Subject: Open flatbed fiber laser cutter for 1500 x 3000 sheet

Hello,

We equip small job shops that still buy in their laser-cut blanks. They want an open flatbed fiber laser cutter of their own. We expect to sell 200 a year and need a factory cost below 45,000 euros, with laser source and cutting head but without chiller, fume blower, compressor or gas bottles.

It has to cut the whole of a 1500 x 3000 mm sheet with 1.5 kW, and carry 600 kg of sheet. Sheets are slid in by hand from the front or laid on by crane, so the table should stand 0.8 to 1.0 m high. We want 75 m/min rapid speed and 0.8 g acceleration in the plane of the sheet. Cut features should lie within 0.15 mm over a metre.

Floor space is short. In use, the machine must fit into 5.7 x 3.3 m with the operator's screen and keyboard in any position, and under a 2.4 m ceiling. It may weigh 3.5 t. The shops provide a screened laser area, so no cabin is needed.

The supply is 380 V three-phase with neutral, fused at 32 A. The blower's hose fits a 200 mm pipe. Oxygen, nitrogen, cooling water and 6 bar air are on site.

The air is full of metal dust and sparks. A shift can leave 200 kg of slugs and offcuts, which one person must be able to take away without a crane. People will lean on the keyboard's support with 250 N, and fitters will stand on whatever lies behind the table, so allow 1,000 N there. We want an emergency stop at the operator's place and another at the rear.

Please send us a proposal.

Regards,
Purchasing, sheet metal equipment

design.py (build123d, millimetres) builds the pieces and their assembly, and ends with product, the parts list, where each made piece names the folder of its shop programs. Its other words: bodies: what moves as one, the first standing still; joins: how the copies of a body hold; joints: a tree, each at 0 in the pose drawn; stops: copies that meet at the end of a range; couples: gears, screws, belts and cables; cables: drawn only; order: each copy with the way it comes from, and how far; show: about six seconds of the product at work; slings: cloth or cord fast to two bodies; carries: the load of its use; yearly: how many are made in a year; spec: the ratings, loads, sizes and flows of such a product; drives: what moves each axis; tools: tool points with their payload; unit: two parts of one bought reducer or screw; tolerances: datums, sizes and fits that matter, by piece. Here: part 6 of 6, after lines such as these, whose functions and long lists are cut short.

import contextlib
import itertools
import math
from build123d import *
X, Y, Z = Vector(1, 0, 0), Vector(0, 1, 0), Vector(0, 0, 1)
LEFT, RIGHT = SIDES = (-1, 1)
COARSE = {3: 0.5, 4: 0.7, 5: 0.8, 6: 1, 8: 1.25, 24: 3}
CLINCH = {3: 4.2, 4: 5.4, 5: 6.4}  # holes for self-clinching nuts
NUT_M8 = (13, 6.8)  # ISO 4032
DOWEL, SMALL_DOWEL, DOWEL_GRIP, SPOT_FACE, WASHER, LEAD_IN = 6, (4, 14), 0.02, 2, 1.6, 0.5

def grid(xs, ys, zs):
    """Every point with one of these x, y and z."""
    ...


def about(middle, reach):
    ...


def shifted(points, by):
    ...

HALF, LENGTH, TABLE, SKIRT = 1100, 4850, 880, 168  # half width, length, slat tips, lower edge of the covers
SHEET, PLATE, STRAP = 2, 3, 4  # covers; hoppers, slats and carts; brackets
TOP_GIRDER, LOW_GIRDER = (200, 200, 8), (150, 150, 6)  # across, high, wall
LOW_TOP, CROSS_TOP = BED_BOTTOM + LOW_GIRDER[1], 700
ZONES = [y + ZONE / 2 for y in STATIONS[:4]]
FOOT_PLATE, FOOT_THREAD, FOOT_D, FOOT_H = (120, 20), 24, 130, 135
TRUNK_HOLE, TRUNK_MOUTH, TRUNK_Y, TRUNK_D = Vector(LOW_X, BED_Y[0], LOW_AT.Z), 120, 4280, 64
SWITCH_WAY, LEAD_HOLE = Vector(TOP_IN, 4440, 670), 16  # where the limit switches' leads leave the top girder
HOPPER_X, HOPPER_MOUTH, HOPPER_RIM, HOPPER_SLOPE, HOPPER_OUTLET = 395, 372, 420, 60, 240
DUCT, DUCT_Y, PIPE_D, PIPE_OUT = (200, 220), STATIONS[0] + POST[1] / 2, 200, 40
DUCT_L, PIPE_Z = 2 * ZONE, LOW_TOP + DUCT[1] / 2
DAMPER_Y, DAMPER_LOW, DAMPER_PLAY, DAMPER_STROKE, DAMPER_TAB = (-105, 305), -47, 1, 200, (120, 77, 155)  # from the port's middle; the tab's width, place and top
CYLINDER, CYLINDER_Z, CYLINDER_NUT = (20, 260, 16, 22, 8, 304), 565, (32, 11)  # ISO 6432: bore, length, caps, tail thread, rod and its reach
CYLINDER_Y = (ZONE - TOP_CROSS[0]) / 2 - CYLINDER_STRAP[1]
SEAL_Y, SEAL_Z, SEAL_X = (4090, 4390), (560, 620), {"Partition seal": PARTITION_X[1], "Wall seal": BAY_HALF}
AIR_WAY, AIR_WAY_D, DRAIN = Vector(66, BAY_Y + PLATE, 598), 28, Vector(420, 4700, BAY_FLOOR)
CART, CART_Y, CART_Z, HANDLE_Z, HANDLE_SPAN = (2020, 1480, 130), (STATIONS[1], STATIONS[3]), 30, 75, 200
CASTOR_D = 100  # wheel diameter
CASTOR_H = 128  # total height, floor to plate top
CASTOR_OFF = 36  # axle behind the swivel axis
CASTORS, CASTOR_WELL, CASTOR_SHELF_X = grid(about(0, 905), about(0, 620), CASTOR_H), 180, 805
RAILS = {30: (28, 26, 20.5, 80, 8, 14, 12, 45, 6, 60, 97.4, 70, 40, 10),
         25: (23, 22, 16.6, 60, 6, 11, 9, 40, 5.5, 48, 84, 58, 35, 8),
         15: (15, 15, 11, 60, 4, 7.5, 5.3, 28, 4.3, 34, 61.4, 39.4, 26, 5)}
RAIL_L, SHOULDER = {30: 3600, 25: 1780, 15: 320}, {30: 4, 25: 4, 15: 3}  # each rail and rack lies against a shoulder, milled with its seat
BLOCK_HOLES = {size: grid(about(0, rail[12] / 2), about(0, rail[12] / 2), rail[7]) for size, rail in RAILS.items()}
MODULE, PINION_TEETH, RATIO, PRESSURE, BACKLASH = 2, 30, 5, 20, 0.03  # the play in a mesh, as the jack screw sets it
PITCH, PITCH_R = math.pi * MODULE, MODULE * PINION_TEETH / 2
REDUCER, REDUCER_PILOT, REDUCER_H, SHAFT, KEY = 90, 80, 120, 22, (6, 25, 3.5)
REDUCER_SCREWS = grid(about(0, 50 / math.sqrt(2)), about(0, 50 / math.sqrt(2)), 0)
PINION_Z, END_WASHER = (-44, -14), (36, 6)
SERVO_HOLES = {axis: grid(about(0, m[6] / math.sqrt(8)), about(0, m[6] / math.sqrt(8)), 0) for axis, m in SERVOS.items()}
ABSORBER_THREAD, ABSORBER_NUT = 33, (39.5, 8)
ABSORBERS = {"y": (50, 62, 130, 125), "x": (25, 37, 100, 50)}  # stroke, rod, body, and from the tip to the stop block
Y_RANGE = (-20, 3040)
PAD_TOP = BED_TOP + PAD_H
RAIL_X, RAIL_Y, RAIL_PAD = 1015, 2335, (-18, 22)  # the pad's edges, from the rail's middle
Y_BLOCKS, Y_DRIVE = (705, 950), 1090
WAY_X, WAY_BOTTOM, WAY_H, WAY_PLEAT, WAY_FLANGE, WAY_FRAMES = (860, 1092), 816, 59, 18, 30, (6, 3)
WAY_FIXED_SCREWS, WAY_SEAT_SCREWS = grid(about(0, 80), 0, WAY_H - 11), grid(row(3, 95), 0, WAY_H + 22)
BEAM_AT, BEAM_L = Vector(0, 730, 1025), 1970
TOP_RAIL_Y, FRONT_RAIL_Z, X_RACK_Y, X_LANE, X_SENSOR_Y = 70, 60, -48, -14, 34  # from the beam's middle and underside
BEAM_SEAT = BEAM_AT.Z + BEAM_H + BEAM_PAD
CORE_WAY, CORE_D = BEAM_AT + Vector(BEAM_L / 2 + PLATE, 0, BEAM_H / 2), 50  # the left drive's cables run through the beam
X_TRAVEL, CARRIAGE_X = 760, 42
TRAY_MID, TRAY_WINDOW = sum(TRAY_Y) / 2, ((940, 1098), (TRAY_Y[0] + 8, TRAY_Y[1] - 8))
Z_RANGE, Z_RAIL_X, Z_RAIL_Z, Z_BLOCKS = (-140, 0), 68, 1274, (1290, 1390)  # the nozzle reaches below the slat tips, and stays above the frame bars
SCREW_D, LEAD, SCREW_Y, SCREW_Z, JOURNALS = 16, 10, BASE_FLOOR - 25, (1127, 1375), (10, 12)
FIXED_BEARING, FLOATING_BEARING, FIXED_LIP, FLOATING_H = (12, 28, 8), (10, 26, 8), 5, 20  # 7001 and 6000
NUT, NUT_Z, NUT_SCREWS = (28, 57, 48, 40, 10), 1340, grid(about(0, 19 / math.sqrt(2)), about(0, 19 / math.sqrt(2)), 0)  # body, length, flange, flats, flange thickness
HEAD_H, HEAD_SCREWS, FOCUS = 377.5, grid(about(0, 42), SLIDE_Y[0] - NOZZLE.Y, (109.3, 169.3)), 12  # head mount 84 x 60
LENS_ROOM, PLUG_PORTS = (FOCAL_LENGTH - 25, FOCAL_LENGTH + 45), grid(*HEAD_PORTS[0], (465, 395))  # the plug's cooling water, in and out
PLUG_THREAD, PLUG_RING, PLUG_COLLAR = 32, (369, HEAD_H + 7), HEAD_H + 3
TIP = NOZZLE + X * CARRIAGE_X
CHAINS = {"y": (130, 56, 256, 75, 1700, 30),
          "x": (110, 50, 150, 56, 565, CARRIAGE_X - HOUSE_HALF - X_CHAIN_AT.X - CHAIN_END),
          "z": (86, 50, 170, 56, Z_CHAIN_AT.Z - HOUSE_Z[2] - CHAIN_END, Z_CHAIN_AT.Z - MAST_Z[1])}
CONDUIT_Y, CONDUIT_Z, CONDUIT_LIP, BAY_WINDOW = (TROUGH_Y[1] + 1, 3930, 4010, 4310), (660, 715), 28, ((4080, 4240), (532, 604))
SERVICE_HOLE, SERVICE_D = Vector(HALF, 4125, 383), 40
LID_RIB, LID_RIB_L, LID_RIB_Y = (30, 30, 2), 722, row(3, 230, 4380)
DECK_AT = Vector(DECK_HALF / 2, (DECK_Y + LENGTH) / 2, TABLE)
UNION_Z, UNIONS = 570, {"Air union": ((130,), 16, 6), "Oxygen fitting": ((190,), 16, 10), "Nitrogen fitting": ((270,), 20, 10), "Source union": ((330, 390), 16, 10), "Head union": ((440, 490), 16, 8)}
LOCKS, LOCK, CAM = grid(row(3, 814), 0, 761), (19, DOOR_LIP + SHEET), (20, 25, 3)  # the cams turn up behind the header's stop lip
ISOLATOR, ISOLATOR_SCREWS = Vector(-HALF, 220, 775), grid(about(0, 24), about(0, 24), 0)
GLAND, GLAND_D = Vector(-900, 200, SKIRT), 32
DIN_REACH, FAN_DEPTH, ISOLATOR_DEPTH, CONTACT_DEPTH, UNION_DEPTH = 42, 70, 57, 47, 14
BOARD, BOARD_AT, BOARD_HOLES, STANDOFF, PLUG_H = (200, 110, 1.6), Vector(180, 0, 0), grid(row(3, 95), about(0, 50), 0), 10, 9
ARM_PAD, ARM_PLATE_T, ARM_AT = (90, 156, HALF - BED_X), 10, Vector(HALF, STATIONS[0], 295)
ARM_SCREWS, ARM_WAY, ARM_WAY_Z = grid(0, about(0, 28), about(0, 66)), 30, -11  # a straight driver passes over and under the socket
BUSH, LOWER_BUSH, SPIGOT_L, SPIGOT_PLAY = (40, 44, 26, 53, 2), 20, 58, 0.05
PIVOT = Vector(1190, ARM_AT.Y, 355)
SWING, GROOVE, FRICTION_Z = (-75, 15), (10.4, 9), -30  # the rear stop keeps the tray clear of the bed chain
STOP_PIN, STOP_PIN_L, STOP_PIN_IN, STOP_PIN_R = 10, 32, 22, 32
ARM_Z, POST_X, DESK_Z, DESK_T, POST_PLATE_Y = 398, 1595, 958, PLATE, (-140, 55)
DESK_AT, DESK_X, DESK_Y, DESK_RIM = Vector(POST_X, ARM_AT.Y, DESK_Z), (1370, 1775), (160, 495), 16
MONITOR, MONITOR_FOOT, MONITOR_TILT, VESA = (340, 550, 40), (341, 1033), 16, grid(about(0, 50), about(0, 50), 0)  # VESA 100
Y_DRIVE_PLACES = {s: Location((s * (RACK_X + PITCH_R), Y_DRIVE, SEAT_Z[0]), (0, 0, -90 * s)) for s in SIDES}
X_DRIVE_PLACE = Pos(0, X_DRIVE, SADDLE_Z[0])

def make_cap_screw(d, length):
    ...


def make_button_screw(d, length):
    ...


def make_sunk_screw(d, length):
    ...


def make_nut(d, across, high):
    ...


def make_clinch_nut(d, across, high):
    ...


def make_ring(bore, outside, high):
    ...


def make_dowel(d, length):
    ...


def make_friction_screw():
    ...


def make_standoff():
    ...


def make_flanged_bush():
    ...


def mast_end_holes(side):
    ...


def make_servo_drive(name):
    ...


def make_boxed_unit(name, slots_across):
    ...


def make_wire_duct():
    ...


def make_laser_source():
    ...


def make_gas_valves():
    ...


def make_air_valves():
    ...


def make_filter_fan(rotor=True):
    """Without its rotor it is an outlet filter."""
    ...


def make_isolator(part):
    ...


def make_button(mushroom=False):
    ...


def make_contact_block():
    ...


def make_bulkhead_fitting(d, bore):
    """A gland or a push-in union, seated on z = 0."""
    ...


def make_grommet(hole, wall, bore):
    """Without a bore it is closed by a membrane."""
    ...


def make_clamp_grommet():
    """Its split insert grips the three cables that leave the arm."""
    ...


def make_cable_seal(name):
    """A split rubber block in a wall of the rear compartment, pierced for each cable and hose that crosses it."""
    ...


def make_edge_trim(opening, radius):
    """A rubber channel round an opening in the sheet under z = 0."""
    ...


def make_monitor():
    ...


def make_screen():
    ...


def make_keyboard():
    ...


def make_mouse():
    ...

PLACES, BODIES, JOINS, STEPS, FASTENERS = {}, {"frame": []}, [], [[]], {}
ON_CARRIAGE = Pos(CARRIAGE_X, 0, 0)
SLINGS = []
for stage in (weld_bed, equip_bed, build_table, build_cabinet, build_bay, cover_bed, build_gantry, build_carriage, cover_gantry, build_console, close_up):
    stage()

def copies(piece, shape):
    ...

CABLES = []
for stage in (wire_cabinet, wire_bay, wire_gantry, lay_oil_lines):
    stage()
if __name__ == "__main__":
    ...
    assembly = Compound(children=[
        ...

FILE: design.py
        *copies("Industrial PC", make_boxed_unit("Industrial PC", 22)),  # Industrial PC
        *copies("Height controller", make_boxed_unit("Height controller", 0)),  # Height controller
        *copies("Power supply", make_boxed_unit("Power supply", 12)),  # Power supply
        *copies("Rack axis drive", make_servo_drive("Rack axis drive")),  # Rack axis drive
        *copies("Z drive", make_servo_drive("Z drive")),  # Z drive
        *copies("Wire duct", make_wire_duct()),  # Wire duct
        *copies("Standoff", make_standoff()),  # Standoff
        *copies("Laser source", make_laser_source()),  # Laser source
        *copies("Gas valves", make_gas_valves()),  # Gas valves
        *copies("Air valves", make_air_valves()),  # Air valves
        *copies("Filter fan", make_filter_fan()),  # Filter fan
        *copies("Outlet filter", make_filter_fan(rotor=False)),  # Outlet filter
        *copies("Isolator", make_isolator("switch")),  # Isolator
        *copies("Isolator plate", make_isolator("plate")),  # Isolator plate
        *copies("Isolator knob", make_isolator("knob")),  # Isolator knob
        *copies("Push button", make_button()),  # Push button
        *copies("Stop button", make_button(mushroom=True)),  # Stop button
        *copies("Contact block", make_contact_block()),  # Contact block
        *copies("Stop contacts", make_contact_block()),  # Stop contacts
        *copies("Mains gland", make_bulkhead_fitting(GLAND_D, 16)),  # Mains gland
        *copies("Gland nut", make_nut(GLAND_D, 41, 6)),  # Gland nut
        *copies("Air union", make_bulkhead_fitting(*UNIONS["Air union"][1:])),  # Air union
        *copies("Oxygen fitting", make_bulkhead_fitting(*UNIONS["Oxygen fitting"][1:])),  # Oxygen fitting
        *copies("Nitrogen fitting", make_bulkhead_fitting(*UNIONS["Nitrogen fitting"][1:])),  # Nitrogen fitting
        *copies("Source union", make_bulkhead_fitting(*UNIONS["Source union"][1:])),  # Source union
        *copies("Head union", make_bulkhead_fitting(*UNIONS["Head union"][1:])),  # Head union
        *copies("Union nut M16", make_nut(16, 22, 6)),  # Union nut M16
        *copies("Union nut M20", make_nut(20, 27, 6)),  # Union nut M20
        *copies("Monitor", make_monitor()),  # Monitor
        *copies("Screen", make_screen()),  # Screen
        *copies("Keyboard", make_keyboard()),  # Keyboard
        *copies("Mouse", make_mouse()),  # Mouse
        *copies("Arm bush", make_flanged_bush()),  # Arm bush
        *copies("Lower arm bush", make_ring(*BUSH[:2], LOWER_BUSH)),  # Lower arm bush
        *copies("Friction screw", make_friction_screw()),  # Friction screw
        *copies("Stop pin", make_dowel(STOP_PIN, STOP_PIN_L)),  # Stop pin
        *copies("Dowel 4x14", make_dowel(*SMALL_DOWEL)),  # Dowel 4x14
        *copies("Dowel 6x24", make_dowel(DOWEL, 24)),  # Dowel 6x24
        *copies("Dowel 6x30", make_dowel(DOWEL, 30)),  # Dowel 6x30
        *copies("Earth screw", make_cap_screw(5, 8)),  # Earth screw
        *copies("Earth stud", make_cap_screw(5, 12)),  # Earth stud
        *copies("Toothed washer", make_ring(5.3, 10, 0.6)),  # Toothed washer
        *copies("Nut M5", make_nut(5, 8, 4.7)),  # Nut M5
        *copies("Nut M8", make_nut(8, *NUT_M8)),  # Nut M8
        *copies("Clinch nut M3", make_clinch_nut(3, 6.3, 1.5)),  # Clinch nut M3
        *copies("Clinch nut M4", make_clinch_nut(4, 7.9, 2)),  # Clinch nut M4
        *copies("Clinch nut M5", make_clinch_nut(5, 8.7, 2)),  # Clinch nut M5
        *copies("Cabinet grommet", make_grommet(TRUNK_MOUTH, SHEET, TRUNK_MOUTH - 8)),  # Cabinet grommet
        *copies("Trunk grommet", make_grommet(TRUNK_D, LOW_GIRDER[2], TRUNK_D - 6)),  # Trunk grommet
        *copies("Beam grommet", make_grommet(CORE_D, PLATE, CORE_D - 6)),  # Beam grommet
        *copies("Air grommet", make_grommet(AIR_WAY_D, PLATE, 17)),  # Air grommet
        *copies("Partition seal", make_cable_seal("Partition seal")),  # Partition seal
        *copies("Wall seal", make_cable_seal("Wall seal")),  # Wall seal
        *copies("Arm sleeve", make_grommet(ARM_WAY, LOW_GIRDER[2] + ARM_PAD[2] + ARM_PLATE_T, ARM_WAY - 6)),  # Arm sleeve
        *copies("Clamp grommet", make_clamp_grommet()),  # Clamp grommet
        *copies("Bay edge trim", make_edge_trim(BAY_WINDOW, 15)),  # Bay edge trim
        *copies("Tray edge trim", make_edge_trim(TRAY_WINDOW, 6)),  # Tray edge trim
        *copies("Blanking grommet", make_grommet(SERVICE_D, SHEET, 0)),  # Blanking grommet
        *copies("Lead grommet", make_grommet(LEAD_HOLE, PLATE, 8)),  # Lead grommet
        *copies("Girder grommet", make_grommet(LEAD_HOLE, TOP_GIRDER[2], 11)),  # Girder grommet
        *copies("Washer M8", make_ring(8.4, 16, WASHER)),  # Washer M8
        *copies("Button screw M4x6", make_button_screw(4, 6)),  # Button screw M4x6
        *copies("Button screw M4x8", make_button_screw(4, 8)),  # Button screw M4x8
        *copies("Button screw M4x10", make_button_screw(4, 10)),  # Button screw M4x10
        *copies("Button screw M4x12", make_button_screw(4, 12)),  # Button screw M4x12
        *copies("Button screw M4x16", make_button_screw(4, 16)),  # Button screw M4x16
        *copies("Button screw M5x8", make_button_screw(5, 8)),  # Button screw M5x8
        *copies("Button screw M5x10", make_button_screw(5, 10)),  # Button screw M5x10
        *copies("Button screw M6x10", make_button_screw(6, 10)),  # Button screw M6x10
        *copies("Button screw M6x12", make_button_screw(6, 12)),  # Button screw M6x12
        *copies("Button screw M6x16", make_button_screw(6, 16)),  # Button screw M6x16
        *copies("Button screw M8x16", make_button_screw(8, 16)),  # Button screw M8x16
        *copies("Cap screw M3x6", make_cap_screw(3, 6)),  # Cap screw M3x6
        *copies("Cap screw M3x20", make_cap_screw(3, 20)),  # Cap screw M3x20
        *copies("Cap screw M4x12", make_cap_screw(4, 12)),  # Cap screw M4x12
        *copies("Cap screw M4x20", make_cap_screw(4, 20)),  # Cap screw M4x20
        *copies("Cap screw M4x25", make_cap_screw(4, 25)),  # Cap screw M4x25
        *copies("Cap screw M5x20", make_cap_screw(5, 20)),  # Cap screw M5x20
        *copies("Cap screw M5x50", make_cap_screw(5, 50)),  # Cap screw M5x50
        *copies("Cap screw M6x12", make_cap_screw(6, 12)),  # Cap screw M6x12
        *copies("Cap screw M6x16", make_cap_screw(6, 16)),  # Cap screw M6x16
        *copies("Cap screw M6x20", make_cap_screw(6, 20)),  # Cap screw M6x20
        *copies("Cap screw M6x25", make_cap_screw(6, 25)),  # Cap screw M6x25
        *copies("Cap screw M6x30", make_cap_screw(6, 30)),  # Cap screw M6x30
        *copies("Cap screw M8x16", make_cap_screw(8, 16)),  # Cap screw M8x16
        *copies("Cap screw M8x20", make_cap_screw(8, 20)),  # Cap screw M8x20
        *copies("Cap screw M8x25", make_cap_screw(8, 25)),  # Cap screw M8x25
        *copies("Cap screw M8x30", make_cap_screw(8, 30)),  # Cap screw M8x30
        *copies("Cap screw M8x40", make_cap_screw(8, 40)),  # Cap screw M8x40
        *copies("Sunk screw M3x8", make_sunk_screw(3, 8)),  # Sunk screw M3x8
        *copies("Sunk screw M6x20", make_sunk_screw(6, 20)),  # Sunk screw M6x20
    ])

# ================================================================ the product
STEEL, SHEET_STEEL, ALLOY = "mild steel S235", "steel DC01", "aluminium 6061-T6"
WHITE, GREY, DARK, BLACK, BLUE = "#ececee paint", "#a2a2a6 paint", "#2b2b2d paint", "#222224 plastic", "#1747a6 plastic"
MADE = [
    (STEEL, DARK, "Top girder left, Top girder right, Low girder left, Low girder right, Post, Front post, Top cross member, Low cross member, Top end member, Low end member, Leg, Foot plate, "
                  "Ledge, Rail pad, Rack pad, Loading sill, Hopper, Fume duct, Fume branch, Duct cap, Exhaust pipe, Bay tray, Arm pad, Scrap cart, "
                  "Cart roof, Cart guide, Cart stop, Port hood, Cross cap, Long cap, Bay wall left, Bay wall right, Partition, Castor shelf"),
    (STEEL, "blackened steel", "Frame bar, Slat carrier, Middle carrier, Slat"),
    (STEEL, WHITE, "Seat base left, Seat base right, Seat riser, Seat top, Striker, Cover stay, Chain shelf, Tray arm, Cabinet sill, Arm plate, Arm stub, Arm socket, Arm knuckle, Arm tube, Elbow sleeve, Elbow gore, Arm upright, Post plate, Cover lug"),
    (STEEL, DARK, "Monitor neck, Keyboard tray"),
    (STEEL, "zinc steel", "Drive plate, End washer, Stop block, Switch dog, Jack block, Bearing retainer, Cylinder strap, Door pin"),
    (SHEET_STEEL, WHITE, "Cabinet floor, Cabinet back, Way pocket, Cabinet end left, Cabinet end right, Cabinet header, Front door, End cover left, End cover right, Motor hood left, Motor hood right, "
                         "Cable tray, Tray lid, Carriage side left, Carriage side right, Carriage top, Chain mast, Beam end plate, Guard, Cable hatch"),
    (SHEET_STEEL, GREY, "Side cover front left, Side cover rear left, Side cover front right, Side cover rear right, Rear cover, Chain trough, Conduit, Conduit top"),
    (SHEET_STEEL, "#808083 paint", "Deck lid"),
    (STEEL, "#808083 paint", "Lid rib"),
    (SHEET_STEEL, DARK, "Pinion guard"),
    ("galvanised steel DX51D", "zinc steel", "Mains panel, Drive panel, Damper"),
    ("stainless steel 304", "stainless steel", "Cabinet top"),
    (ALLOY, "aluminium", "Beam, Saddle, Z base, Cheek left, Cheek right, Z slide, Fixed block, Floating block, Nut bracket, Motor bracket"),
    ("acrylic", BLUE, "End insert, Front insert"),
    ("FR4", "green plastic", "Terminal board")]


def threads(d, points, way, length, male=False, pitch=None):
    return [{"male": male, "d": d, "pitch": pitch or COARSE[d], "from": Vector(p), "to": Vector(p) + way * length} for p in points]


def bought(name, material, finish, grams, *tapped):
    return {"bought": name, "material": material, "finish": finish, "grams": grams, "threads": [thread for group in tapped for thread in group]}


def metal(name, grams, *tapped):
    return bought(name, "steel", "steel", grams, *tapped)


def moulded(name, grams, *tapped, finish=BLACK):
    return bought(name, "PA6-GF30", finish, grams, *tapped)


def cased(name, grams, *tapped, finish=DARK):
    return bought(name, "aluminium", finish, grams, *tapped)


def guide(axis, size, rail_grams, block_grams):
    name = f"profile rail and carriage {size}, rail {RAIL_L[size]} long"
    return {f"{axis} rail": metal(name, rail_grams), f"{axis} block": metal(name, block_grams, threads(RAILS[size][4], BLOCK_HOLES[size], -Z, RAILS[size][13]))}


def servo(axis, name, stator, rotor):
    return {f"{axis} servo": cased(name, stator), f"{axis} servo rotor": metal(name, rotor)}


ORIGIN = [(0, 0, 0)]
GEARBOX = "planetary reducer, frame 90, 5:1, 3 arcmin, 160 N m, with clamp hub"
HEAD = "autofocus fiber laser cutting head, focal length 125, protective window, with 24 V 10 W linear focus motor and height sensor"
FIBER_PLUG = "water-cooled QBH plug of the laser source's fiber, with lock ring"
WAY_COVER, BEAM_COVER = "pleated way cover 232 x 59 with end frames, flame-proof fabric", "pleated beam cover 294 x 236 with end frames, flame-proof fabric"
CHAIN_NAMES = {axis: f"closed energy chain {c[0]} x {c[1]}, R{c[2]}, with end brackets" for axis, c in CHAINS.items()}
CAM_SWITCH, CAM_LOCK, DISPLAY = "main isolator switch 400 V 32 A, 4-pole, red handle", "cam lock 19 mm with nut and cam", "24 inch monitor 230 V 25 W, VESA 100"
PUSH_BUTTON, EMERGENCY_STOP = "flush push button 22 mm with contact block, 24 V 3 A", "twist-release emergency stop 22 mm with two NC contacts, 24 V 3 A"
CASTOR, AIR_CYLINDER = "swivel castor, top plate 100 x 85, 100 x 35 nylon, 200 kg", "round air cylinder ISO 6432, bore 20, stroke 200, with tail nut"
ABSORBER_NAMES = {axis: f"hydraulic safety shock absorber M33 x 1.5, stroke {ABSORBERS[axis][0]}, {joules} J" for axis, joules in (("y", 400), ("x", 150))}
BOUGHT = {
    "Levelling foot": bought("levelling foot M24 x 135, base 130", "steel", "blackened steel", 1650, threads(FOOT_THREAD, [(0, 0, 36)], Z, FOOT_H - 36, True)),
    "Foot nut": {"bought": "ISO4032 M24"},
    "Ball transfer": metal("ball transfer unit 25.4, two-hole flange", 190),
    "Castor plate": bought(CASTOR, "zinc steel", "zinc steel", 295), "Castor fork": bought(CASTOR, "zinc steel", "zinc steel", 275), "Castor wheel": bought(CASTOR, "PA6", BLACK, 185),
    "Pot magnet": metal("deep pot magnet 16 x 20, M4, 18 N", 28, threads(4, ORIGIN, Z, 6)),
    "Lid gasket": bought("self-adhesive gasket of EPDM foam, 40 x 3", "EPDM foam", "black rubber", 60),
    "Bow handle": cased("tubular handle 200, M6", 190, threads(6, grid(about(0, HANDLE_SPAN / 2), 0, 0), Z, 12), finish="aluminium"),
    "Recessed pull": moulded("recessed pull 120 x 40", 40),
    "Lock barrel": bought(CAM_LOCK, "zinc", DARK, 60, threads(LOCK[0], ORIGIN, -Z, LOCK[1], True, 1), threads(4, [(0, 0, -LOCK[1])], Z, 8)),
    "Lock nut M19": metal(CAM_LOCK, 7, threads(LOCK[0], ORIGIN, Z, 4, pitch=1)),
    "Lock cam": metal(CAM_LOCK, 12),
    **guide("Y", 30, 16100, 880), **guide("X", 25, 5700, 510), **guide("Z", 15, 460, 180),
    "Y rack": metal("rack module 2, 24 x 24, four lengths of 880, hardened and ground", 14100),
    "X rack": metal("rack module 2, 24 x 24 x 1634, hardened and ground", 6550),
    "Pinion": metal("spur pinion module 2, 30 teeth, bore 22 with keyway, hardened and ground", 560),
    "Key": metal("parallel key DIN 6885 A 6 x 6 x 25", 7),
    "Reducer housing": cased(GEARBOX, 2300, threads(6, REDUCER_SCREWS, Z, 12), threads(8, shifted(SERVO_HOLES["y"], Z * REDUCER_H), -Z, 16), finish="aluminium"),
    "Reducer output": metal(GEARBOX, 1200, threads(6, [(0, 0, PINION_Z[0] + 0.5)], Z, 16.5)),
    "Reducer input": metal(GEARBOX, 500),
    **servo("Y", "AC servo motor 1.5 kW 400 V, frame 130, 2000 rpm, 7.2 N m, with 23-bit multi-turn absolute encoder", 5200, 2200),
    **servo("X", "AC servo motor 1 kW 400 V, frame 130, 2000 rpm, 4.8 N m, with 23-bit multi-turn absolute encoder", 4300, 1700),
    **servo("Z", "AC servo motor 400 W 230 V, frame 60, 3000 rpm, 1.27 N m, with 24 V brake and 23-bit multi-turn absolute encoder", 1400, 400),
    "Ball screw": metal("ball screw and nut 16 x 10", 400, threads(JOURNALS[1], [(0, 0, 2 * FIXED_BEARING[2])], Z, 20, True, 1)),
    "Ball nut": metal("ball screw and nut 16 x 10", 241),
    "Thrust bearing inner": metal("angular contact ball bearing 7001, 12 x 28 x 8", 7), "Thrust bearing outer": metal("angular contact ball bearing 7001, 12 x 28 x 8", 14),
    "End bearing inner": metal("ball bearing 6000 2Z, 10 x 26 x 8", 6), "End bearing outer": metal("ball bearing 6000 2Z, 10 x 26 x 8", 13),
    "Circlip": {**bought("shaft circlip DIN 471 10 x 1", "spring steel", "blackened steel", 0.4), "flexible": True},
    "Lock nut": metal("precision lock nut M12 x 1", 22, threads(JOURNALS[1], ORIGIN, Z, 18, pitch=1)),
    "Coupling": cased("clamp-hub disc coupling 30 x 35, bores 10 and 14", 52, finish="aluminium"),
    "Z buffer": bought("polyurethane ring buffer 34 x 20", "TPU", "black rubber", 11),
    **{f"{axis.upper()} absorber": metal(ABSORBER_NAMES[axis], grams, threads(ABSORBER_THREAD, [(0, 0, ABSORBERS[axis][1])], Z, ABSORBERS[axis][2], True, 1.5)) for axis, grams in (("y", 500), ("x", 415))},
    "Y absorber rod": metal(ABSORBER_NAMES["y"], 45), "X absorber rod": metal(ABSORBER_NAMES["x"], 35),
    "Absorber nut": metal("slotted lock nut M33 x 1.5", 22, threads(ABSORBER_THREAD, ORIGIN, Z, ABSORBER_NUT[1], pitch=1.5)),
    "Damper cylinder": cased(AIR_CYLINDER, 260, threads(CYLINDER[3], ORIGIN, -Z, 20, True, 1.5), finish="aluminium"),
    "Cylinder rod": metal(AIR_CYLINDER, 135, threads(CYLINDER[4], [(0, 0, CYLINDER[5])], -Z, 20, True)),
    "Cylinder nut": metal("lock nut M22 x 1.5", 40, threads(CYLINDER[3], ORIGIN, Z, CYLINDER_NUT[1], pitch=1.5)),
    "Limit switch": moulded("inductive proximity switch 24 V, NPN, normally closed, 5 mm on steel and aluminium", 25, finish="#e07818 plastic"),
    "Oil pump": bought("electric lubrication pump 24 V 20 W, 0.7 l", "PC", "#c8c8c0 plastic", 1500),
    "Oil distributor": bought("oil distributor with six metering outlets for 4 mm tube", "brass", "brass", 190),
    "Grease nipple": metal("grease nipple DIN 71412 A M6", 3, threads(6, ORIGIN, -Z, 5, True)),
    "Cutting head": cased(HEAD, 2600, threads(PLUG_THREAD, [(0, 0, HEAD_H)], -Z, 9.5, True, 1), finish="#9a9ca0 paint"),
    "Focus mover": cased(HEAD, 140),
    "Focus lens": bought(HEAD, "glass", "clear", 10),
    "Collimator": bought(HEAD, "glass", "clear", 10),
    "Window drawer": cased(HEAD, 130, finish="#1747a6 paint"),
    "Protective window": bought(HEAD, "glass", "clear", 6),
    "Ceramic ring": bought(HEAD, "ceramic", "white plastic", 50),
    "Nozzle": bought(HEAD, "copper", "copper", 25),
    "Fiber plug": metal(FIBER_PLUG, 430), "Plug ring": metal(FIBER_PLUG, 70, threads(PLUG_THREAD, [(0, 0, PLUG_RING[0])], Z, PLUG_COLLAR - PLUG_RING[0], pitch=1)),
    "Front way bellows": bought(WAY_COVER, "fabric", "#1e1e20 fabric", 2500), "Rear way bellows": bought(WAY_COVER, "fabric", "#1e1e20 fabric", 2600),
    "Way end frame": bought(WAY_COVER, "steel", DARK, 280, threads(4, WAY_FIXED_SCREWS, Y, WAY_FRAMES[0])), "Way seat frame": bought(WAY_COVER, "steel", DARK, 230),
    "Beam bellows left": bought(BEAM_COVER, "fabric", "#1e1e20 fabric", 1300), "Beam bellows right": bought(BEAM_COVER, "fabric", "#1e1e20 fabric", 1300),
    "Beam bellows frame": cased(BEAM_COVER, 140),
    "Y chain": moulded(CHAIN_NAMES["y"], 5000), "Y chain tongue": moulded(CHAIN_NAMES["y"], 70),
    "X chain": moulded(CHAIN_NAMES["x"], 2300), "X chain tongue": moulded(CHAIN_NAMES["x"], 55), "X chain flange": moulded(CHAIN_NAMES["x"], 50),
    "Z chain": moulded(CHAIN_NAMES["z"], 1100), "Z chain flange": moulded(CHAIN_NAMES["z"], 45),
    "Z chain mast": moulded(CHAIN_NAMES["z"], 50, *(threads(4, mast_end_holes(side), -Y * side, 7) for side in SIDES)),  # its threads are brass inserts
    "Mains rail": metal("DIN rail EN 60715 35 x 7.5 x 500", 165), "Drive rail": metal("DIN rail EN 60715 35 x 7.5 x 220", 75),
    **{piece: moulded(f"circuit breaker 400 V {amps} A, 3-pole and neutral, curve C, DIN rail", 360, finish="#dcdcd8 plastic") for piece, amps in (("Main breaker", 32), ("Breaker", 16), ("Control breaker", 6))},
    "Earth terminals": moulded("earth terminal blocks 6 mm2, 4 poles, DIN rail", 90, finish="#7aa832 plastic"),
    "Contactor": moulded("contactor 400 V 32 A, 4-pole, coil 24 V, DIN rail", 530, finish="#55585c plastic"),
    "Safety relay": moulded("safety relay 24 V, two channels, 3 NO at once and 3 NO after 0.3 s, DIN rail", 380, finish="#e6c419 plastic"),
    "Terminal row": moulded("terminal blocks 6 mm2, 21 poles with earth, DIN rail", 420, finish="#8c8e90 plastic"),
    "Line filter": cased("three-phase line filter with neutral, 400 V 20 A", 900, finish="aluminium"),
    "Industrial PC": cased("industrial PC 230 V 60 W with four-axis laser motion card", 3200),
    "Height controller": cased("capacitive height controller 24 V 10 W", 450),
    "Power supply": cased("switch-mode power supply with mounting feet, 230 V to 24 V 150 W", 480, finish="aluminium"),
    "Rack axis drive": moulded("servo drive 400 V 1.5 kW, 5.4 A, 14 A peak, with quick stop, safe torque off and braking resistor", 1900),
    "Z drive": moulded("servo drive 230 V 400 W, 2.8 A, 10 A peak, with quick stop, safe torque off and braking resistor", 1100),
    "Wire duct": bought("slotted wiring duct 40 x 50 x 560", "PVC", "#8c8e90 plastic", 150),
    "Standoff": bought("hex standoff M3 x 10, male and female", "brass", "brass", 2, threads(3, ORIGIN, -Z, 6, True), threads(3, [(0, 0, STANDOFF)], -Z, 7)),
    "Laser source": cased("fiber laser source 1.5 kW, 400 V 5.5 kW, water-cooled, two-channel interlock, 19 inch 3U", 38000),
    "Gas valves": cased("gas manifold 25 bar with two solenoid valves 24 V 8 W, a proportional valve for oxygen and two check valves", 1500, finish="aluminium"),
    "Filter fan": bought("filter fan 230 V 20 W with louvred guard, cut-out 177", "ABS V0", "#d4d4d4 plastic", 900),
    "Outlet filter": bought("outlet filter with louvred guard, cut-out 177", "ABS V0", "#d4d4d4 plastic", 400),
    "Air valves": cased("valve terminal with four 5/2 solenoid valves 24 V 1 W, 8 bar", 650, finish="aluminium"),
    "Isolator": moulded(CAM_SWITCH, 210, threads(4, shifted(ISOLATOR_SCREWS, -Z * SHEET), -Z, 12)),
    "Isolator plate": moulded(CAM_SWITCH, 25), "Isolator knob": moulded(CAM_SWITCH, 20, finish="#c0281e plastic"),
    "Push button": moulded(PUSH_BUTTON, 15, threads(22, ORIGIN, -Z, 14, True, 1), finish="#b8babc plastic"),
    "Stop button": moulded(EMERGENCY_STOP, 40, threads(22, ORIGIN, -Z, 14, True, 1), finish="#c0281e plastic"),
    **{piece: moulded(name, 30, threads(22, [(0, 0, -SHEET)], -Z, 13, pitch=1)) for piece, name in (("Contact block", PUSH_BUTTON), ("Stop contacts", EMERGENCY_STOP))},
    "Mains gland": moulded("cable gland M32", 35, threads(GLAND_D, ORIGIN, -Z, UNION_DEPTH, True, 1.5)),
    "Gland nut": moulded("lock nut for cable gland M32", 6, threads(GLAND_D, ORIGIN, Z, 6, pitch=1.5)),
    **{piece: bought(f"{name}, {UNIONS[piece][2]} mm tube, M{UNIONS[piece][1]}", "brass", "nickel", 45, threads(UNIONS[piece][1], ORIGIN, -Z, UNION_DEPTH, True, 1)) for piece, name in (
        ("Air union", "bulkhead push-in union"), ("Source union", "bulkhead push-in union"), ("Head union", "bulkhead push-in union"),
        ("Oxygen fitting", "bulkhead compression fitting 40 bar, cleaned for oxygen, inlet G1/4"), ("Nitrogen fitting", "bulkhead compression fitting 40 bar, inlet G3/8"))},
    **{f"Union nut M{d}": bought(f"lock nut M{d} x 1", "brass", "nickel", 12, threads(d, ORIGIN, Z, 6, pitch=1)) for d in (16, 20)},
    "Monitor": bought(DISPLAY, "ABS", "#3a3a3c plastic", 2700, threads(4, VESA, Z, 10)), "Screen": bought(DISPLAY, "glass", "#0c0c0e plastic", 700),
    "Keyboard": bought("compact wireless keyboard", "ABS", BLACK, 380), "Mouse": bought("wireless mouse", "ABS", BLACK, 85),
    "Arm bush": metal("flanged plain bush 40 x 44 x 26, flange 53, steel-backed PTFE", 60), "Lower arm bush": metal("plain bush 40 x 44 x 20, steel-backed PTFE", 40),
    "Friction screw": metal("nylon-tipped set screw M8 x 20", 6, threads(8, ORIGIN, -Z, 18, True)),
    **{f"Dowel {size}": {"bought": f"ISO2338 {size}"} for size in ("4x14", "6x24", "6x30")},
    "Stop pin": bought("hardened dowel pin ISO 8734 10 x 32", "bearing steel 100Cr6", "steel", 20),

    "Washer M8": {"bought": "ISO7089 M8"}, "Earth stud": {"bought": "ISO4762 M5x12"}, "Earth screw": {"bought": "ISO4762 M5x8"}, "Nut M5": {"bought": "ISO4032 M5"}, "Nut M8": {"bought": "ISO4032 M8"},
    **{f"Clinch nut M{d}": {"bought": f"CLINCH M{d}"} for d in CLINCH},
    "Toothed washer": metal("toothed lock washer DIN 6798 A 5.3", 0.3),
    **{piece: bought(name, "rubber", "black rubber", grams) for piece, name, grams in (
        ("Lead grommet", "grommet for a 16 mm hole in a 3 mm wall", 2), ("Girder grommet", "grommet for a 16 mm hole in an 8 mm wall", 2),
        ("Beam grommet", "grommet for a 50 mm hole in a 3 mm wall", 5), ("Trunk grommet", "grommet for a 64 mm hole in a 6 mm wall", 8), ("Air grommet", "grommet for a 28 mm hole in a 3 mm wall", 4),
        *((piece, "split cable entry seal 300 x 60, pierced to suit", 260) for piece in SEAL_X),
        ("Cabinet grommet", "grommet for a 120 mm hole in 2 mm sheet", 13), ("Blanking grommet", "blanking grommet for a 40 mm hole in 2 mm sheet", 12),
        ("Arm sleeve", "cable sleeve for a 30 mm hole, 36 long", 12), ("Clamp grommet", "split strain relief grommet for a 40 mm hole, three cables", 32),
        ("Bay edge trim", "edge trim for 2 mm sheet, 440 long", 5), ("Tray edge trim", "edge trim for 2 mm sheet, 530 long", 6))},
    **{piece: {"bought": name} for piece, name in FASTENERS.items()}}

# Each rack drive: its name, the joint that it moves, the body that carries it, its place, its rack, and the sense in which its pinion turns
RACK_DRIVES = [("y left", "y", "gantry", Y_DRIVE_PLACES[LEFT], "Y rack-1", -1), ("y right", "y", "gantry", Y_DRIVE_PLACES[RIGHT], "Y rack-2", 1),
               ("x", "x", "carriage", ON_CARRIAGE * X_DRIVE_PLACE, "X rack-1", -1)]
X_RANGE = about(-CARRIAGE_X, X_TRAVEL)
EFFICIENCY, FEED = 0.95, {"rack": 1250, "screw": 500}  # mm a second at the motors' rated speed


def thrust(torque, motors=1):
    """Newtons at the rack for a motor torque in N m."""
    return round(motors * torque * RATIO * EFFICIENCY * 1000 / PITCH_R)


def lift(torque):
    """Newtons at the ball nut for a motor torque in N m."""
    return round(torque * 0.9 * math.tau * 1000 / LEAD)


def joint(name, kind, carrier, at, axis, **more):
    return {"name": name, "type": kind, "on": carrier, "moves": more.pop("moves", name), "at": at, "axis": axis, **more}


def castor_joints(cart, castors):
    for k, top in enumerate(castors, 1):
        yield joint(f"{cart} swivel {k}", "hinge", cart, top, Z)
        yield joint(f"{cart} wheel {k}", "hinge", f"{cart} swivel {k}", top + Vector(-CASTOR_OFF, 0, CASTOR_D / 2 - CASTOR_H), Y)


def plain(value):
    """Vectors and tuples as lists."""
    if isinstance(value, dict):
        return {key: plain(item) for key, item in value.items()}
    if isinstance(value, (list, tuple, Vector)):
        return [plain(item) for item in value]
    return round(value, 5) + 0 if isinstance(value, float) else value


product = plain({
    "name": "Open flatbed fiber laser cutter 1500 x 3000",
    "yearly": 200,
    "pieces": {**{piece: {"folder": piece.lower().replace(" ", "_"), "material": material, "finish": finish} for material, finish, pieces in MADE for piece in pieces.split(", ")}, **BOUGHT},
    "bodies": BODIES,
    "joins": JOINS,
    # These pairs are aligned and screwed tight before their pin holes are drilled and reamed through both; the outer piece's hole is then eased to a slip fit
    "tolerances": {"together": [["Z base", "Saddle"], ["Motor bracket", "Z base"]]},
    "joints": [
        joint("y", "slide", "frame", (RAIL_X, sum(Y_BLOCKS) / 2, PAD_TOP), Y, moves="gantry", range=Y_RANGE),
        joint("x", "slide", "gantry", (CARRIAGE_X, BEAM_AT.Y + TOP_RAIL_Y, BEAM_SEAT), X, moves="carriage", range=X_RANGE),
        joint("z", "slide", "carriage", (CARRIAGE_X, SCREW_Y, NUT_Z), Z, moves="slide", range=Z_RANGE),
        joint("focus", "slide", "slide", TIP + Z * sum(LENS_ROOM) / 2, Z, range=about(0, FOCUS)),
        joint("screw", "hinge", "carriage", (CARRIAGE_X, SCREW_Y, SCREW_Z[1]), Z),
        *[joint(f"{name} {part}", "hinge", carrier, place.position, Z) for name, _, carrier, place, *_ in RACK_DRIVES for part in ("pinion", "rotor")],
        joint("console", "hinge", "frame", PIVOT, Z, range=SWING, holds_by=["Friction screw-1", "Arm knuckle-1"]),
        joint("isolator", "hinge", "frame", ISOLATOR, X, range=(0, 90), holds_by=["Isolator knob-1", "Isolator plate-1"]),
        *[joint(f"damper {k + 1}", "slide", "frame", (0, y + CYLINDER_Y - CYLINDER[1] / 2, CYLINDER_Z), -Y, range=(0, DAMPER_STROKE)) for k, y in enumerate(ZONES)],
        *[joint(f"cart {k + 1}", "slide", "frame", (0, y, CART_Z), -X, range=(0, 2300), loose=True) for k, y in enumerate(CART_Y)],
        *[hinge for k, y in enumerate(CART_Y) for hinge in castor_joints(f"cart {k + 1}", shifted(CASTORS, Y * y))]],
    # The control brakes each axis before its end. Should it fail, the absorbers take a run at full speed with the drives still pushing: up to 337 J of 400 in each on Y, 117 J of 150 on X
    "stops": [
        {"joint": "y", "at": Y_RANGE[0], "between": ["Striker-3", "Y absorber rod-3"]}, {"joint": "y", "at": Y_RANGE[1], "between": ["Striker-4", "Y absorber rod-4"]},
        {"joint": "x", "at": X_RANGE[0], "between": ["Cheek left-1", "X absorber rod-1"]}, {"joint": "x", "at": X_RANGE[1], "between": ["Cheek right-1", "X absorber rod-2"]},
        {"joint": "z", "at": Z_RANGE[0], "between": ["Ball nut-1", "Z buffer-2"]}, {"joint": "z", "at": Z_RANGE[1], "between": ["Ball nut-1", "Z buffer-1"]},
        *[{"joint": "focus", "at": side * FOCUS, "between": ["Focus mover-1", "Cutting head-1"]} for side in SIDES],
        *[{"joint": "console", "at": end, "between": ["Stop pin-1", "Arm socket-1"]} for end in SWING],
        *[{"joint": f"damper {k + 1}", "at": end, "between": [f"Cylinder rod-{k + 1}", f"Damper cylinder-{k + 1}"]} for k in range(len(ZONES)) for end in (0, DAMPER_STROKE)],
        *[{"joint": f"cart {k + 1}", "at": 0, "between": [f"Scrap cart-{k + 1}", f"Pot magnet-{2 * k + 1}"]} for k in range(len(CART_Y))]],
    "couples": [
        *[{"follows": f"{name} pinion", "drive": axis, "ratio": sense * math.degrees(1 / PITCH_R), "between": [f"Pinion-{k + 1}", rack]} for k, (name, axis, _, _, rack, sense) in enumerate(RACK_DRIVES)],
        *[{"follows": f"{name} rotor", "drive": f"{name} pinion", "ratio": RATIO, "between": [f"Reducer input-{k + 1}", f"Reducer output-{k + 1}"], "unit": True} for k, (name, *_) in enumerate(RACK_DRIVES)],
        {"follows": "screw", "drive": "z", "ratio": -360 / LEAD, "between": ["Ball screw-1", "Ball nut-1"], "unit": True}],
    "slings": SLINGS,  # bellows fold in their pleats, and chains roll link by link
    "drives": [
        {"joint": "y", "by": ["Y servo-2", "Y servo rotor-2"], "rated": thrust(7.2, motors=2), "peak": thrust(18.6, motors=2), "speed": FEED["rack"]},  # both Y servos together, one on each side
        {"joint": "x", "by": ["X servo-1", "X servo rotor-1"], "rated": thrust(4.8), "peak": thrust(14.3), "speed": FEED["rack"]},
        {"joint": "z", "by": ["Z servo-1", "Z servo rotor-1"], "rated": lift(1.27), "peak": lift(3.8), "speed": FEED["screw"], "brake": True},
        {"joint": "focus", "by": ["Cutting head-1", "Focus mover-1"], "rated": 20, "peak": 40, "speed": 100},
        *[{"joint": f"damper {k + 1}", "by": [f"Damper cylinder-{k + 1}", f"Cylinder rod-{k + 1}"], "rated": 158, "peak": 188, "speed": 400} for k in range(len(ZONES))]],  # at 6 bar, pulling and pushing
    "tools": [{"on": "Nozzle-1", "at": TIP, "payload_kg": 3.5}],
    # 380 V three-phase with neutral, 32 A: a five-core cord, wired in for good, the isolator, and the main breaker, which feeds the other three by single cores of 6 mm2.
    # 380 V, 16 A, drives: breaker 1, line filter, contactor 1, trunk cable, terminal row, the three rack axis drives (14 A peak) and, from one phase, the Z drive (10 A peak).
    # 380 V, 16 A, laser: breaker 2, contactor 2, trunk cable, laser source (5.5 kW).
    # 220 V, 6 A, control: the control breaker to the PC, the monitor and the cabinet's two fans, and by trunk cable and terminal row to the rear fans, the 24 V supply
    # and the drives' control supply, which stays on in an emergency stop.
    # 24 V, 6.5 A: from that supply to the terminal board (fused at 4 A) and the height controller; the safety relay takes it from the board.
    # Earth: the cord's core ends on the mains panel's stud. Cabinet, door, console, bed, rear cover, gantry and head have a wire each, from the earth terminals or the terminal row.
    # Y right, Y left, X and Z servos: an orange motor cable (1.5 mm2) and a teal encoder cable each, from their own drives.
    # The PC's bus runs from drive to drive, and on to the height controller, the gas valves (oxygen pressure) and the laser source (power and pulses).
    # Terminal board, inputs: eight limit switches, one grey lead each, passed on to the PC; each side of the gantry homes on its own front switch, which squares it.
    # Outputs: Z brake (0.4 A), two gas valves (0.35 A), oil pump (0.85 A), laser enable, four damper valves (0.04 A); the PC opens the damper of the zone under the head.
    # Focus motor and height sensor: a grey and a black lead from the height controller.
    # Stop buttons (console and rear cover, two channels each) and the two buttons (cabinet): to the safety relay, which also watches the contactors.
    # At once it opens both channels of the source's interlock, by a cable of their own, and the drives' quick stop input, so that they brake at peak torque within 0.1 s.
    # After 0.3 s it takes the drives' torque off, and drops both contactors and the board's outputs with the Z brake.
    # Fiber (yellow), two water hoses (blue) and the gas tube (white) pass all three chains to the head. Chiller, blower, compressor and gas bottles stand apart.
    # The monitor's video lead is of the pull-through kind: its plug screws on after it has been drawn through the arm.
    "cables": CABLES,
    "order": STEPS[0],
    "show": [{"move": {"y": 450, "x": -350, "damper 1": DAMPER_STROKE}, "seconds": 1.2}, {"move": {"z": -125, "focus": -4}, "seconds": 0.7}, {"light": True, "seconds": 0.3},
             {"move": {"x": 300}, "seconds": 1, "steady": True}, {"move": {"y": 750}, "seconds": 0.6, "steady": True},
             {"move": {"x": -350}, "seconds": 1, "steady": True}, {"move": {"y": 450}, "seconds": 0.6, "steady": True},
             {"light": False, "seconds": 0.1}, {"move": {"z": 0, "focus": 0}, "seconds": 0.5}, {"move": {"x": 0, "y": 0, "damper 1": 0}, "seconds": 1}],
    "carries": [{"on": [f"Slat-{k + 1}" for k in range(len(PLACES["Slat"]))], "newtons": 5900}],  # 600 kg of sheet
    "spec": {"grams": 3000000, "volts": 380, "watts": 14000, "mates": [["Monitor neck-1", "VESA 100"]],
             "loads": [{"on": "Keyboard tray-1", "newtons": 250, "way": -Z, "at": (POST_X, DESK_Y[0], DESK_Z)}, {"joint": "console", "newtons": 250},  # a hand's full force
                       {"on": "Deck lid-2", "newtons": 1000, "way": -Z, "at": (DECK_AT.X, LID_RIB_Y[1], TABLE)}],  # someone who steps on it
             "flows": [{"of": "air", "in": (HOPPER_X, ZONES[0], CROSS_TOP - 60), "out": (0, LENGTH + PIPE_OUT - 10, PIPE_Z), "open": {"damper 1": DAMPER_STROKE}, "bore": 80}]},  # fumes, from the first hopper's mouth to the blower's hose
})
